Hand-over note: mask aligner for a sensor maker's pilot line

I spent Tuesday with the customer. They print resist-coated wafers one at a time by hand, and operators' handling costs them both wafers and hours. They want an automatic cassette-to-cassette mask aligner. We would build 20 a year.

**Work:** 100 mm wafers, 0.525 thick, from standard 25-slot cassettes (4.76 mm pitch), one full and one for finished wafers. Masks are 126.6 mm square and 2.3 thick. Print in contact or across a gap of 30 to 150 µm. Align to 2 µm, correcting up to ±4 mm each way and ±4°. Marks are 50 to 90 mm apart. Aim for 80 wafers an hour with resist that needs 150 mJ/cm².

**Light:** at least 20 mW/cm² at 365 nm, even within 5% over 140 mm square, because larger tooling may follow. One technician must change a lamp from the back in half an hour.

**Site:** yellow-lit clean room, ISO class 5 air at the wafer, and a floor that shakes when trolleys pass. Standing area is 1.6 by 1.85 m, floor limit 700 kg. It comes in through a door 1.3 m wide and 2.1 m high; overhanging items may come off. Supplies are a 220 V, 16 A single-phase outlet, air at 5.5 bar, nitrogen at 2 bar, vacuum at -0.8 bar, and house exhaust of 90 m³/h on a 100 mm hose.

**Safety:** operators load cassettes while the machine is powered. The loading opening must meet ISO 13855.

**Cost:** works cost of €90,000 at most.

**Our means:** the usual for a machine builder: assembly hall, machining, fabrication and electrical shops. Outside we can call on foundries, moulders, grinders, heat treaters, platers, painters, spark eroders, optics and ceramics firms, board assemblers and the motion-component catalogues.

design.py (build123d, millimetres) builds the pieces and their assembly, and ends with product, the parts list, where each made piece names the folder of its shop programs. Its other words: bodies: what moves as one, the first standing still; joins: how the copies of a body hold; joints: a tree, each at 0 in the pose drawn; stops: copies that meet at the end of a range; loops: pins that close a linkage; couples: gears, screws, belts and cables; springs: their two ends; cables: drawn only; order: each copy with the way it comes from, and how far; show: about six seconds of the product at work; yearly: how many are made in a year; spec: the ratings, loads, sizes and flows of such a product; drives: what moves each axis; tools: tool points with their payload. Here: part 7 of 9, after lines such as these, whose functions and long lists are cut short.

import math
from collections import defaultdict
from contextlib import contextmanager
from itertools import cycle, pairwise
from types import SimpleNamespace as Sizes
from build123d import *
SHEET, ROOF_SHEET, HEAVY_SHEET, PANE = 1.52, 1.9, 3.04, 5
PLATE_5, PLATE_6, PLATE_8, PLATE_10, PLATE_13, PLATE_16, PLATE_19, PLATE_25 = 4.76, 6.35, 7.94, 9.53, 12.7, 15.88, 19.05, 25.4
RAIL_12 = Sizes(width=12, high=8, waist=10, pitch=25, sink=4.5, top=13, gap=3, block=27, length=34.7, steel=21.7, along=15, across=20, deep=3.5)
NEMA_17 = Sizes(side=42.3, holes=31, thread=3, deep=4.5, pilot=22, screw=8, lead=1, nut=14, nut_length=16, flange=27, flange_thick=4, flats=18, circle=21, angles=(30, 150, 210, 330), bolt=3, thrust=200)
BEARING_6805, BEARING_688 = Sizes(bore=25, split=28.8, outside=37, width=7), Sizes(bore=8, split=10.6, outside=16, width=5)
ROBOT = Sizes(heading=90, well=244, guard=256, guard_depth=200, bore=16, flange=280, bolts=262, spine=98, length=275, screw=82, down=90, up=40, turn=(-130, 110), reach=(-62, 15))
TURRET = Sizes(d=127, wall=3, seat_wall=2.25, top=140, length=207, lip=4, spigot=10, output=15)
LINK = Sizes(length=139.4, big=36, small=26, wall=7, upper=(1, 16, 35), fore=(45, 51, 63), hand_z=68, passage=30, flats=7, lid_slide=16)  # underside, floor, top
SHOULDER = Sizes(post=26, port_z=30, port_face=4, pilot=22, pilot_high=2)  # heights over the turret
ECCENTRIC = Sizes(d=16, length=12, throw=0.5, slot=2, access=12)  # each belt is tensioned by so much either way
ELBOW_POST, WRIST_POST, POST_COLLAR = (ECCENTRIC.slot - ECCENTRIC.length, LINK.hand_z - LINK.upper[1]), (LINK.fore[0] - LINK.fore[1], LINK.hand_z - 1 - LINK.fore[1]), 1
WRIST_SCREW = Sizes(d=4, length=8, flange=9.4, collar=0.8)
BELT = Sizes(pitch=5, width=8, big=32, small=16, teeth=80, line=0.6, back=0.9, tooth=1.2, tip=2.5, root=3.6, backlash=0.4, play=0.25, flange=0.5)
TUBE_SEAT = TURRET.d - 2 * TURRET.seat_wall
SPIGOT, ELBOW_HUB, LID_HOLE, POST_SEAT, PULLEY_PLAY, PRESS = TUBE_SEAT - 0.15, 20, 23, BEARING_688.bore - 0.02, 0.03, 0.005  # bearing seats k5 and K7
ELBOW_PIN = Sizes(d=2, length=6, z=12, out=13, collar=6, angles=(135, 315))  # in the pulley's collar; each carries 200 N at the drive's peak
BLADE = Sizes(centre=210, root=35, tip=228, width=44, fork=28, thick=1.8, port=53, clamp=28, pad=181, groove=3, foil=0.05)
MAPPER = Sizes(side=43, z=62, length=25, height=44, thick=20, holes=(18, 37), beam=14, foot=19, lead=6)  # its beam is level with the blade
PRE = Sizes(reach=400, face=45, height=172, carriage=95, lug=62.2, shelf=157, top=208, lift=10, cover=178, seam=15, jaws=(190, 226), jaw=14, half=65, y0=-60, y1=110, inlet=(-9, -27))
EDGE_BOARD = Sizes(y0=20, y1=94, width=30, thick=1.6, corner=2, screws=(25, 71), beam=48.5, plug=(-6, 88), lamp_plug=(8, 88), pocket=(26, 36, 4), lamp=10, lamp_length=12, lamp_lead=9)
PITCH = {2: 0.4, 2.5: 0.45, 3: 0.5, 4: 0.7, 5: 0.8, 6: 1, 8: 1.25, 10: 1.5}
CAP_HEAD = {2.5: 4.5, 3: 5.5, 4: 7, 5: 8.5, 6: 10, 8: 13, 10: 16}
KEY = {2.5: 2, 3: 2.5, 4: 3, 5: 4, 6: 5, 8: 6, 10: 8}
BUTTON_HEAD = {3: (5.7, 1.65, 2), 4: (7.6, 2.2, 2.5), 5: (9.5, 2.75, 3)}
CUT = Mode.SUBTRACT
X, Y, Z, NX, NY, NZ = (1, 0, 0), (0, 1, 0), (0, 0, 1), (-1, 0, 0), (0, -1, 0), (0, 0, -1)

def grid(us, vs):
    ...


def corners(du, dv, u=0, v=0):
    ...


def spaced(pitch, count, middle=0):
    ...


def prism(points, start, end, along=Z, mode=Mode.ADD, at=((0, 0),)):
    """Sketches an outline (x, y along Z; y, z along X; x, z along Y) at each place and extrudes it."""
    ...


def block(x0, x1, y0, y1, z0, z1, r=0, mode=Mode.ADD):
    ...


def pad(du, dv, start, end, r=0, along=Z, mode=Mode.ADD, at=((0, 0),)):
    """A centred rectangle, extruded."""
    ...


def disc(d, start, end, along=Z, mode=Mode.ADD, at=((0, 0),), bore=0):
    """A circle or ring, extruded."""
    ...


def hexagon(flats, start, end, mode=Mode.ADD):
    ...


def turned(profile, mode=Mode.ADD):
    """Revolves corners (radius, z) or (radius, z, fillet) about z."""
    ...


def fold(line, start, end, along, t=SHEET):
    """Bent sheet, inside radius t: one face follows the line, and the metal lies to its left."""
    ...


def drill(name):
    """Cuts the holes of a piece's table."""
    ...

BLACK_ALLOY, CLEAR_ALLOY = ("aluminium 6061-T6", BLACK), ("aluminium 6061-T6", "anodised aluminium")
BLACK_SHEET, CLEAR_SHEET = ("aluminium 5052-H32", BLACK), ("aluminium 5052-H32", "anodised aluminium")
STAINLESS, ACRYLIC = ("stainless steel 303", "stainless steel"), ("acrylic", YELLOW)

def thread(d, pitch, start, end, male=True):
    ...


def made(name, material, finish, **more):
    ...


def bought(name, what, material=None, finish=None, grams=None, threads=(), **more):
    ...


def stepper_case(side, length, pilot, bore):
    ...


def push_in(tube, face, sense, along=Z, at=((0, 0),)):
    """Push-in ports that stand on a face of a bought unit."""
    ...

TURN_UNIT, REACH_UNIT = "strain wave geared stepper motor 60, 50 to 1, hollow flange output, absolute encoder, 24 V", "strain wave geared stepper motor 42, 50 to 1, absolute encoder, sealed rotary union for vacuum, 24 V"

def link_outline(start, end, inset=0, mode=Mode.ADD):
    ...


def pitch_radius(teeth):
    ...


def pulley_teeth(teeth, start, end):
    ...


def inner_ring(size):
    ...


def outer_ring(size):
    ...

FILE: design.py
@bought("Mapping sensor", "laser reflex sensor, 200 to 600 mm, spot 0.5, class 1, PNP 24 V", "aluminium", "black paint", 35)
def make_mapping_sensor():
    with BuildPart() as part:
        pad(MAPPER.length, MAPPER.height, 0, MAPPER.thick, 2)
        for d, y in ((5, MAPPER.beam), (12, -MAPPER.beam / 2)):
            disc(d, MAPPER.length / 2 - 1, MAPPER.length / 2, X, CUT, [(y, MAPPER.thick / 2)])  # windows of the laser and the receiver
        drill("Mapping sensor")
    return part.part


@bought("Turn motor", TURN_UNIT, "steel", "black paint", 1150)
def make_turn_motor():
    with BuildPart() as part:
        pad(60, 60, -95, 0, 4)
        disc(48.1, -10, 0, mode=CUT)
        disc(ROBOT.bore, -95, 0, mode=CUT)
        drill("Turn motor")
    return part.part


@bought("Turn output", TURN_UNIT, "steel", "ground steel", 250)
def make_turn_output():
    with BuildPart() as part:
        disc(48, -10, TURRET.output, bore=ROBOT.bore)
        drill("Turn output")
    return part.part


@bought("Reach motor", REACH_UNIT, "steel", "black paint", 560)
def make_reach_motor():
    with BuildPart() as part:
        pad(42, 42, -85, 0, 3)
        disc(SHOULDER.pilot, 0, SHOULDER.pilot_high)
        disc(10.1, -15, SHOULDER.pilot_high, mode=CUT)
        disc(2.5, -85, 0, mode=CUT, at=[(-3.4, 0)])
        disc(9.4, -17, -15, mode=CUT)  # the union's chamber feeds the shaft at every angle
        push_in(4, -85, -1, at=[(-3.4, 0)])
        drill("Reach motor")
    return part.part


@bought("Reach shaft", REACH_UNIT, "steel", "ground steel", 40)
def make_reach_shaft():
    with BuildPart() as part:
        cap = TURRET.lip + TURRET.spigot
        top, outlet = cap + LINK.upper[2] + 4, cap + SHOULDER.port_z
        disc(10, -15, top)
        pad(12, 3, top - 5, top, mode=CUT, at=grid([0], spaced(LINK.flats + 3, 2)))
        disc(2, -15, outlet, mode=CUT)  # vacuum passage
        block(-5, 5, -5, -SHOULDER.port_face, outlet - 3, top, mode=CUT)  # the barb elbow's gasket seals on this flat
        drill("Reach shaft")
    return part.part


@made("Turret floor", *CLEAR_ALLOY)
def make_turret_floor():
    with BuildPart() as part:
        disc(TURRET.d, 0, TURRET.lip)
        disc(SPIGOT, 0, TURRET.lip + TURRET.spigot)
        chamfer(part.edges().group_by(Axis.Z)[-1], 0.5)
        disc(ROBOT.bore, 0, TURRET.lip + TURRET.spigot, mode=CUT)
        drill("Turret floor")
    return part.part


@made("Turret tube", "stainless steel 304", "polished stainless steel")
def make_turret_tube():
    with BuildPart() as part:
        length, seat = TURRET.length - 2 * TURRET.lip, TURRET.spigot + 1
        disc(TURRET.d, 0, length, bore=TURRET.d - 2 * TURRET.wall)
        for z in (0, length - seat):
            disc(TUBE_SEAT, z, z + seat, mode=CUT)
        drill("Turret tube")
    return part.part


@made("Turret cap", *CLEAR_ALLOY)
def make_turret_cap():
    with BuildPart() as part:
        under, post, top = -TURRET.lip - TURRET.spigot, (BEARING_6805.bore + PRESS) / 2, SHOULDER.post
        turned([(6, under), (SPIGOT / 2, under), (SPIGOT / 2, -TURRET.lip), (TURRET.d / 2, -TURRET.lip), (TURRET.d / 2, 0), (14, 0), (14, LINK.upper[0] + 1), (post, LINK.upper[0] + 1), (post, top), (6, top)])
        disc(SHOULDER.pilot + 0.02, under, under + SHOULDER.pilot_high + 0.5, mode=CUT)  # the motor's pilot centres it on the shoulder bearings
        drill("Turret cap")
    return part.part


@made("Upper arm", *CLEAR_ALLOY)
def make_upper_arm():
    with BuildPart() as part:
        under, floor, top = LINK.upper
        link_outline(under, top)
        link_outline(floor, top, LINK.wall, CUT)
        disc(BEARING_6805.outside - 3, under, floor, mode=CUT)
        disc(BEARING_6805.outside - PRESS, under + 1, floor, mode=CUT)
        disc(ECCENTRIC.access, under, floor, mode=CUT, at=[(LINK.length, 0)])
        disc(ECCENTRIC.d, floor - ECCENTRIC.length, floor, mode=CUT, at=[(LINK.length, ECCENTRIC.throw)])
        block(LINK.length - LINK.passage - 2, LINK.length, -2, 2, under, under + 1.5, 1.9, CUT)  # vacuum groove, closed by a foil
        drill("Upper arm")
    return part.part


@made("Upper arm lid", *CLEAR_ALLOY)
def make_upper_arm_lid():
    with BuildPart() as part:
        link_outline(0, PLATE_6)
        block(LINK.length, LINK.length + LINK.big, -LINK.big, LINK.big, 0, PLATE_6, mode=CUT)
        disc(LID_HOLE, 0, PLATE_6, mode=CUT, at=[(LINK.length, 0)])
        block(-8, LINK.lid_slide + 8, -LINK.flats / 2 - 0.01, LINK.flats / 2 + 0.01, 0, 4, 2, CUT)  # the shaft's two flats drive this slot
        drill("Upper arm lid")
    return part.part


@made("Upper arm cap", *CLEAR_ALLOY)
def make_upper_arm_cap():
    with BuildPart() as part:
        link_outline(0, PLATE_6)
        block(-LINK.big, LINK.length + 0.2, -LINK.big, LINK.big, 0, PLATE_6, mode=CUT)
        disc(LID_HOLE, 0, PLATE_6, mode=CUT, at=[(LINK.length, 0)])
        drill("Upper arm cap")
    return part.part


@made("Forearm", *CLEAR_ALLOY)
def make_forearm():
    with BuildPart() as part:
        under, floor, top = LINK.fore
        link_outline(under, top)
        link_outline(floor, top, LINK.wall, CUT)
        disc(POST_SEAT, under, floor, mode=CUT)
        disc(ELBOW_HUB + 2 * ECCENTRIC.throw, under, floor, mode=CUT, at=[(LINK.length, 0)])
        drill("Forearm")
    return part.part


@made("Forearm lid", *CLEAR_SHEET)
def make_forearm_lid():
    with BuildPart() as part:
        link_outline(0, SHEET)
        disc(38, 0, SHEET, mode=CUT)
        disc(BEARING_688.bore + 2, 0, SHEET, mode=CUT, at=[(LINK.length, 0)])
        drill("Forearm lid")
    return part.part


def arm_post(start, end):
    r, collar, lead = (BEARING_688.bore + PRESS) / 2, 5.2, 0.3
    turned([(0, start), (r - lead, start), (r, start + lead), (r, 0), (collar, 0), (collar, POST_COLLAR), (r, POST_COLLAR), (r, end - lead), (r - lead, end), (0, end)])


@made("Elbow post", *STAINLESS)
def make_elbow_post():
    with BuildPart() as part:
        arm_post(*ELBOW_POST)
        disc(4, ELBOW_POST[0], LINK.fore[0] - LINK.upper[1] + 1, mode=CUT)  # the blade's vacuum passes through
        drill("Elbow post")
    return part.part


@made("Wrist post", *STAINLESS)
def make_wrist_post():
    with BuildPart() as part:
        arm_post(*WRIST_POST)
        drill("Wrist post")
    return part.part


@bought("Wrist screw", "flanged button head screw M4 x 8, ISO 7380-2, A2", "stainless steel 304", "stainless steel", 1.4, [thread(WRIST_SCREW.d, PITCH[WRIST_SCREW.d], -WRIST_SCREW.length, 0)])
def make_wrist_screw():
    with BuildPart() as part:
        disc(WRIST_SCREW.d, -WRIST_SCREW.length, 0)
        disc(WRIST_SCREW.flange, 0, WRIST_SCREW.collar)
        button_head(WRIST_SCREW.d)
    return part.part


@made("Elbow bush", "brass C360", "brass")
def make_elbow_bush():
    with BuildPart() as part:
        disc(ECCENTRIC.d - 0.02, -ECCENTRIC.length, 0)
        pad(ECCENTRIC.access + 1, ECCENTRIC.slot, -ECCENTRIC.length, ECCENTRIC.slot - ECCENTRIC.length, ECCENTRIC.slot / 2, mode=CUT)  # for a screwdriver
        drill("Elbow bush")
    return part.part


@made("Elbow hub", *STAINLESS)
def make_elbow_hub():
    with BuildPart() as part:
        low, high = LINK.upper[1] + 1 - LINK.fore[0], LINK.fore[1] - LINK.fore[0]
        disc(ELBOW_HUB + PRESS, low, 0)
        disc(ELBOW_HUB - 0.02, 0, high)
        disc(38, -3.2, 0)
        disc(14, low, high, mode=CUT)
        for z in (low, high - BEARING_688.width):
            disc(BEARING_688.outside - PRESS, z, z + BEARING_688.width, mode=CUT)
        drill("Elbow hub")
    return part.part


@made("Wrist hub", *CLEAR_ALLOY)
def make_wrist_hub():
    with BuildPart() as part:
        low = LINK.fore[1] + 1 - LINK.hand_z
        disc(BEARING_6805.bore + PRESS, low, 0)
        disc(36, -6, 0)
        disc(14, low, 0, mode=CUT)
        disc(BEARING_688.outside - PRESS, low, low + BEARING_688.width, mode=CUT)
        disc(BEARING_688.outside - PRESS, -1 - BEARING_688.width, 0, mode=CUT)
        drill("Wrist hub")
    return part.part


@bought("Shoulder bearing inner ring", "BEARING 6805")
def make_shoulder_bearing_inner_ring():
    with BuildPart() as part:
        inner_ring(BEARING_6805)
    return part.part


@bought("Shoulder bearing outer ring", "BEARING 6805")
def make_shoulder_bearing_outer_ring():
    with BuildPart() as part:
        outer_ring(BEARING_6805)
    return part.part


@bought("Arm bearing inner ring", "BEARING 688")
def make_arm_bearing_inner_ring():
    with BuildPart() as part:
        inner_ring(BEARING_688)
    return part.part


@bought("Arm bearing outer ring", "BEARING 688")
def make_arm_bearing_outer_ring():
    with BuildPart() as part:
        outer_ring(BEARING_688)
    return part.part


@bought("Large pulley", "timing pulley AT5, 32 teeth, flanged, bored out to 25", "aluminium", "aluminium", 38)
def make_large_pulley():
    with BuildPart() as part:
        track = BELT.width + 2 * BELT.play
        pulley_teeth(BELT.big, 0, track)
        disc(28, -1, 0)
        for z in (-BELT.flange, track):
            disc(54, z, z + BELT.flange)
        disc(BEARING_6805.bore + PULLEY_PLAY, -1, 9, mode=CUT)
        drill("Large pulley")
    return part.part


@bought("Elbow pulley", "timing pulley AT5, 16 teeth, with collar, bored out to 20", "aluminium", "aluminium", 6)
def make_elbow_pulley():
    with BuildPart() as part:
        pulley_teeth(BELT.small, 0, 9)
        low, high = spaced(ELBOW_PIN.collar, 2, ELBOW_PIN.z)
        disc(2 * ELBOW_PIN.out, low, high)
        disc(ELBOW_HUB + PULLEY_PLAY, 0, high, mode=CUT)
        drill("Elbow pulley")
    return part.part


@bought("Post pulley", "timing pulley AT5, 16 teeth, bore 8", "aluminium", "aluminium", 10)
def make_post_pulley():
    with BuildPart() as part:
        pulley_teeth(BELT.small, 0, 9)
        disc(10.4, -2, 0)
        disc(BEARING_688.bore + PULLEY_PLAY, -2, 9, mode=CUT)
        drill("Post pulley")
    return part.part


@bought("Arm belt", "toothed belt AT5 x 8, polyurethane with steel cords, endless, 80 teeth", "rubber PU", "black rubber", 11)
def make_arm_belt():
    with BuildPart() as part:
        big, small = pitch_radius(BELT.big), pitch_radius(BELT.small)
        lean = math.acos((big - small) / LINK.length)
        wrap, run = small * lean, LINK.length * math.sin(lean)

        def along_belt(s, out):
            """The point s along the pitch line from the small pulley's far side, so far outside it."""
            share = min(max((s - wrap) / run, 0), 1)
            angle = min(s, wrap) / small + max(s - wrap - run, 0) / big
            radius = small + (big - small) * share + out
            return LINK.length * (1 - share) + radius * math.cos(angle), radius * math.sin(angle)

        flanks = ((BELT.tip / 2, BELT.tooth), (BELT.root / 2, 0), (BELT.pitch - BELT.root / 2, 0), (BELT.pitch - BELT.tip / 2, BELT.tooth))
        inside = [along_belt(k * BELT.pitch + s, -BELT.line - deep) for k in range(BELT.teeth // 2) for s, deep in flanks]
        a, b = along_belt(wrap, BELT.back), along_belt(wrap + run, BELT.back)
        with BuildSketch():
            with BuildLine():
                ThreePointArc(a, along_belt(0, BELT.back), (a[0], -a[1]))
                Line((a[0], -a[1]), (b[0], -b[1]))
                ThreePointArc((b[0], -b[1]), (-big - BELT.back, 0), b)
                Line(b, a)
            make_face()
        extrude(amount=BELT.width, dir=Z)
        prism(inside + [(x, -y) for x, y in inside[::-1]], 0, BELT.width, mode=CUT)
    return part.part


@made("Hand", *CLEAR_ALLOY)
def make_hand():
    with BuildPart() as part:
        v = BLADE.width / 2
        prism([(-v, -v, v - 1), (BLADE.root + 36, -v, 3), (BLADE.root + 36, v, 3), (-v, v, v - 1)], -PLATE_6, 0)
        disc(10.5, -PLATE_6, 0, mode=CUT)  # for the wrist screw's head
        drill("Hand")
    return part.part


@made("Blade", "ceramic Al2O3", "white ceramic")
def make_blade():
    with BuildPart() as part:
        v, fork, crotch = BLADE.width / 2, BLADE.fork / 2, BLADE.centre - BLADE.fork / 2 - 2
        prism([(BLADE.root, -v, 3), (BLADE.tip, -v, 3), (BLADE.tip, -fork, 3), (crotch, -fork, fork - 1), (crotch, fork, fork - 1), (BLADE.tip, fork, 3), (BLADE.tip, v, 3), (BLADE.root, v, 3)], 0, BLADE.thick)
        pad(14, 28, BLADE.thick - 0.4, BLADE.thick, 6, mode=CUT, at=[(BLADE.pad, 0)])  # vacuum pad
        disc(2, 0, BLADE.thick, mode=CUT, at=[(BLADE.port, 0), (BLADE.pad, 0)])
        blade_groove(BLADE.groove / 2, 0.6, CUT)
        blade_groove(BLADE.groove + 2, BLADE.foil, CUT)
        drill("Blade")
    return part.part


def blade_groove(r, deep, mode=Mode.ADD):
    block(BLADE.port - r, BLADE.pad + r, -r, r, 0, deep, r, mode)


@bought("Blade foil", "self-adhesive polyimide foil 137 x 9 x 0.05", "polyimide", "#b5701f plastic", 0.1)
def make_blade_foil():
    with BuildPart() as part:
        blade_groove(BLADE.groove + 1.5, BLADE.foil)
    return part.part


@bought("Arm foil", "self-adhesive polyimide foil 52 x 22 x 0.1", "polyimide", "#b5701f plastic", 0.1)
def make_arm_foil():
    with BuildPart() as part:
        pad(LINK.passage + 22, 22, -0.1, 0, 4)
    return part.part


@made("Blade clamp", *CLEAR_ALLOY)
def make_blade_clamp():
    with BuildPart() as part:
        pad(BLADE.clamp, 38, 0, PLATE_6, 4)
        drill("Blade clamp")
    return part.part


# Pre-aligner

SPINNER_CYLINDER, SPINNER_MOTOR = "compact air cylinder 16 x 10, spring return, inside thread M4", "hollow-shaft NEMA stepper motor 17, 42 x 40, shaft 8, rotary vacuum inlet, 0.42 N m, 24 V"


@made("Prealigner foot", *BLACK_ALLOY)
def make_prealigner_foot():
    with BuildPart() as part:
        block(0.5 - PRE.half, PRE.half - 0.5, PRE.y0, PRE.y1, 0, PLATE_13, 4)
        drill("Prealigner foot")
    return part.part


@made("Prealigner upright", *BLACK_ALLOY)
def make_prealigner_upright():
    with BuildPart() as part:
        pad(60, PLATE_16, 0, PRE.height - PLATE_13)
        drill("Prealigner upright")
    return part.part


@made("Spinner bracket", *BLACK_ALLOY)
def make_spinner_bracket():
    with BuildPart() as part:
        back, shelf = PRE.face - RAIL_12.top, PRE.shelf - PRE.lug
        prism([(-12, 0), (back, 0), (back, shelf + 8), (-24, shelf + 8), (-24, shelf), (back - 8, shelf), (back - 8, 8), (-12, 8)], -22, 22, X)
        drill("Spinner bracket")
    return part.part


@made("Spinner", "PEEK", "#b9a88a plastic")
def make_spinner():
    with BuildPart() as part:
        under = PRE.shelf + 10 - PRE.top
        turned([(4.01, under), (10, under), (10, -6), (12, -4), (12, 0), (10, 0), (10, -0.5), (2.5, -0.5), (2.5, under + 14), (4.01, under + 14)])
        drill("Spinner")
    return part.part


@made("Edge sensor frame", "aluminium 6061-T6", "hard anodised aluminium")
def make_edge_sensor_frame():
    with BuildPart() as part:
        (low, high), tip = PRE.jaws, EDGE_BOARD.y0 - PRE.face - PLATE_16
        top, beam = high + PRE.jaw, [(0, EDGE_BOARD.beam - PRE.face - PLATE_16)]
        prism([(0, PRE.height - 42), (15, PRE.height - 42), (15, top), (tip, top), (tip, high), (0, high, 4), (0, low, 4), (tip, low), (tip, low - PRE.jaw), (0, low - PRE.jaw, 4)], -15, 15, X)
        pad(*EDGE_BOARD.pocket[:2], top - EDGE_BOARD.pocket[2], top, 3.5, mode=CUT, at=beam)  # room for the board's parts
        drill("Edge sensor frame")
    return part.part


@made("Edge sensor board", "FR4", "green plastic")
def make_edge_sensor_board():
    with BuildPart() as part:
        block(-EDGE_BOARD.width / 2, EDGE_BOARD.width / 2, EDGE_BOARD.y0, EDGE_BOARD.y1, 0, EDGE_BOARD.thick, EDGE_BOARD.corner)
        drill("Edge sensor board")
    return part.part


@bought("Edge lamp", "collimated red LED 10 x 12, 2 V 10 mA", "acrylic", "#b8231b plastic", 1.2)
def make_edge_lamp():
    with BuildPart() as part:
        r = EDGE_BOARD.lamp / 2 - 0.05
        turned([(0, -EDGE_BOARD.lamp_length), (r, -EDGE_BOARD.lamp_length), (r, -0.5, 2), (0, -0.5)])
    return part.part


@made("Prealigner cover", "steel DC01", "black paint")
def make_prealigner_cover():
    with BuildPart() as part:
        fold([(PRE.y1 + SHEET, -PRE.seam), (PRE.y1 + SHEET, 0), (PRE.y0 - SHEET, 0), (PRE.y0 - SHEET, 1 - PRE.cover)], -PRE.half, PRE.half, X)
        block(-17, 17, -17, EDGE_BOARD.y1 + 3, -SHEET, 0, 3, CUT)
        drill("Prealigner cover")
    return part.part


@made("Prealigner cover back", "steel DC01", "black paint")
def make_prealigner_cover_back():
    with BuildPart() as part:
        block(-PRE.half, PRE.half, 1 - PRE.cover, -PRE.seam, 0, SHEET)
        drill("Prealigner cover back")
    return part.part


@made("Prealigner cover side", "steel DC01", "black paint")
def make_prealigner_cover_side():
    with BuildPart() as part:
        prism([(PRE.y1 + SHEET, 1 - PRE.cover), (PRE.y1 + SHEET, 0, 2 * SHEET), (PRE.y0 - SHEET, 0, 2 * SHEET), (PRE.y0 - SHEET, 1 - PRE.cover)], 0, SHEET)
    return part.part


@bought("Spinner cylinder", SPINNER_CYLINDER, "aluminium", "aluminium", 81)
def make_spinner_cylinder():
    with BuildPart() as part:
        pad(29, 29, 0, 45, 3)
        disc(8.2, 12, 45, mode=CUT)
        disc(3.3, 0, 45, mode=CUT, at=corners(18, 18))
        disc(2, -14.5, 0, Y, CUT, [(0, 39)])  # vent
        drill("Spinner cylinder")
    return part.part


@bought("Spinner cylinder rod", SPINNER_CYLINDER, "stainless steel", "stainless steel", 13.9)
def make_spinner_cylinder_rod():
    with BuildPart() as part:
        disc(8, 12.5, 49.5)
        chamfer(part.edges().group_by(Axis.Z)[-1], 0.5)
        pad(2, 8, 46, 49.5, mode=CUT, at=grid(spaced(9, 2), [0]))
        drill("Spinner cylinder rod")
    return part.part


@bought("Spinner motor", SPINNER_MOTOR, "steel", "black paint", 270)
def make_spinner_motor():
    with BuildPart() as part:
        stepper_case(NEMA_17.side, 40, NEMA_17.pilot, 8)
        block(-14, 14, -32, 0, -40, -30)
        push_in(4, -40, -1, at=[PRE.inlet])
        disc(2.5, -40, -32, mode=CUT, at=[PRE.inlet])  # the way from the inlet to the hollow shaft
        disc(4, -38, -15, mode=CUT)
        add(Solid.make_cylinder(1, math.hypot(*PRE.inlet), Plane((0, 0, -35), z_dir=PRE.inlet)), mode=CUT)
        drill("Spinner motor")
    return part.part


@bought("Spinner shaft", SPINNER_MOTOR, "stainless steel", "ground steel", 12)
def make_spinner_shaft():
    with BuildPart() as part:
        disc(8, -15, 24, bore=4)
    return part.part


# Screws

def button_head(d):
    across, high, key = BUTTON_HEAD[d]
    turned([(0, 0), (across / 2, 0), (across / 2, 0.15 * high), (0.45 * across, 0.4 * high), (0.22 * across, high), (0, high)])
    hexagon(key, 0.35 * high, high, CUT)


def make_screw(standard):
    kind, size = standard.split(" M")
    d, length = map(float, size.split("x"))
    with BuildPart() as part:
        disc(d, -length, 0)
        if kind == "ISO4762":
            disc(CAP_HEAD[d], 0, d)
            hexagon(KEY[d], 0.45 * d, d, CUT)
        elif kind == "ISO7380":
            button_head(d)
        else:
            hexagon(d / 2, -d / 2, 0, CUT)
    return part.part
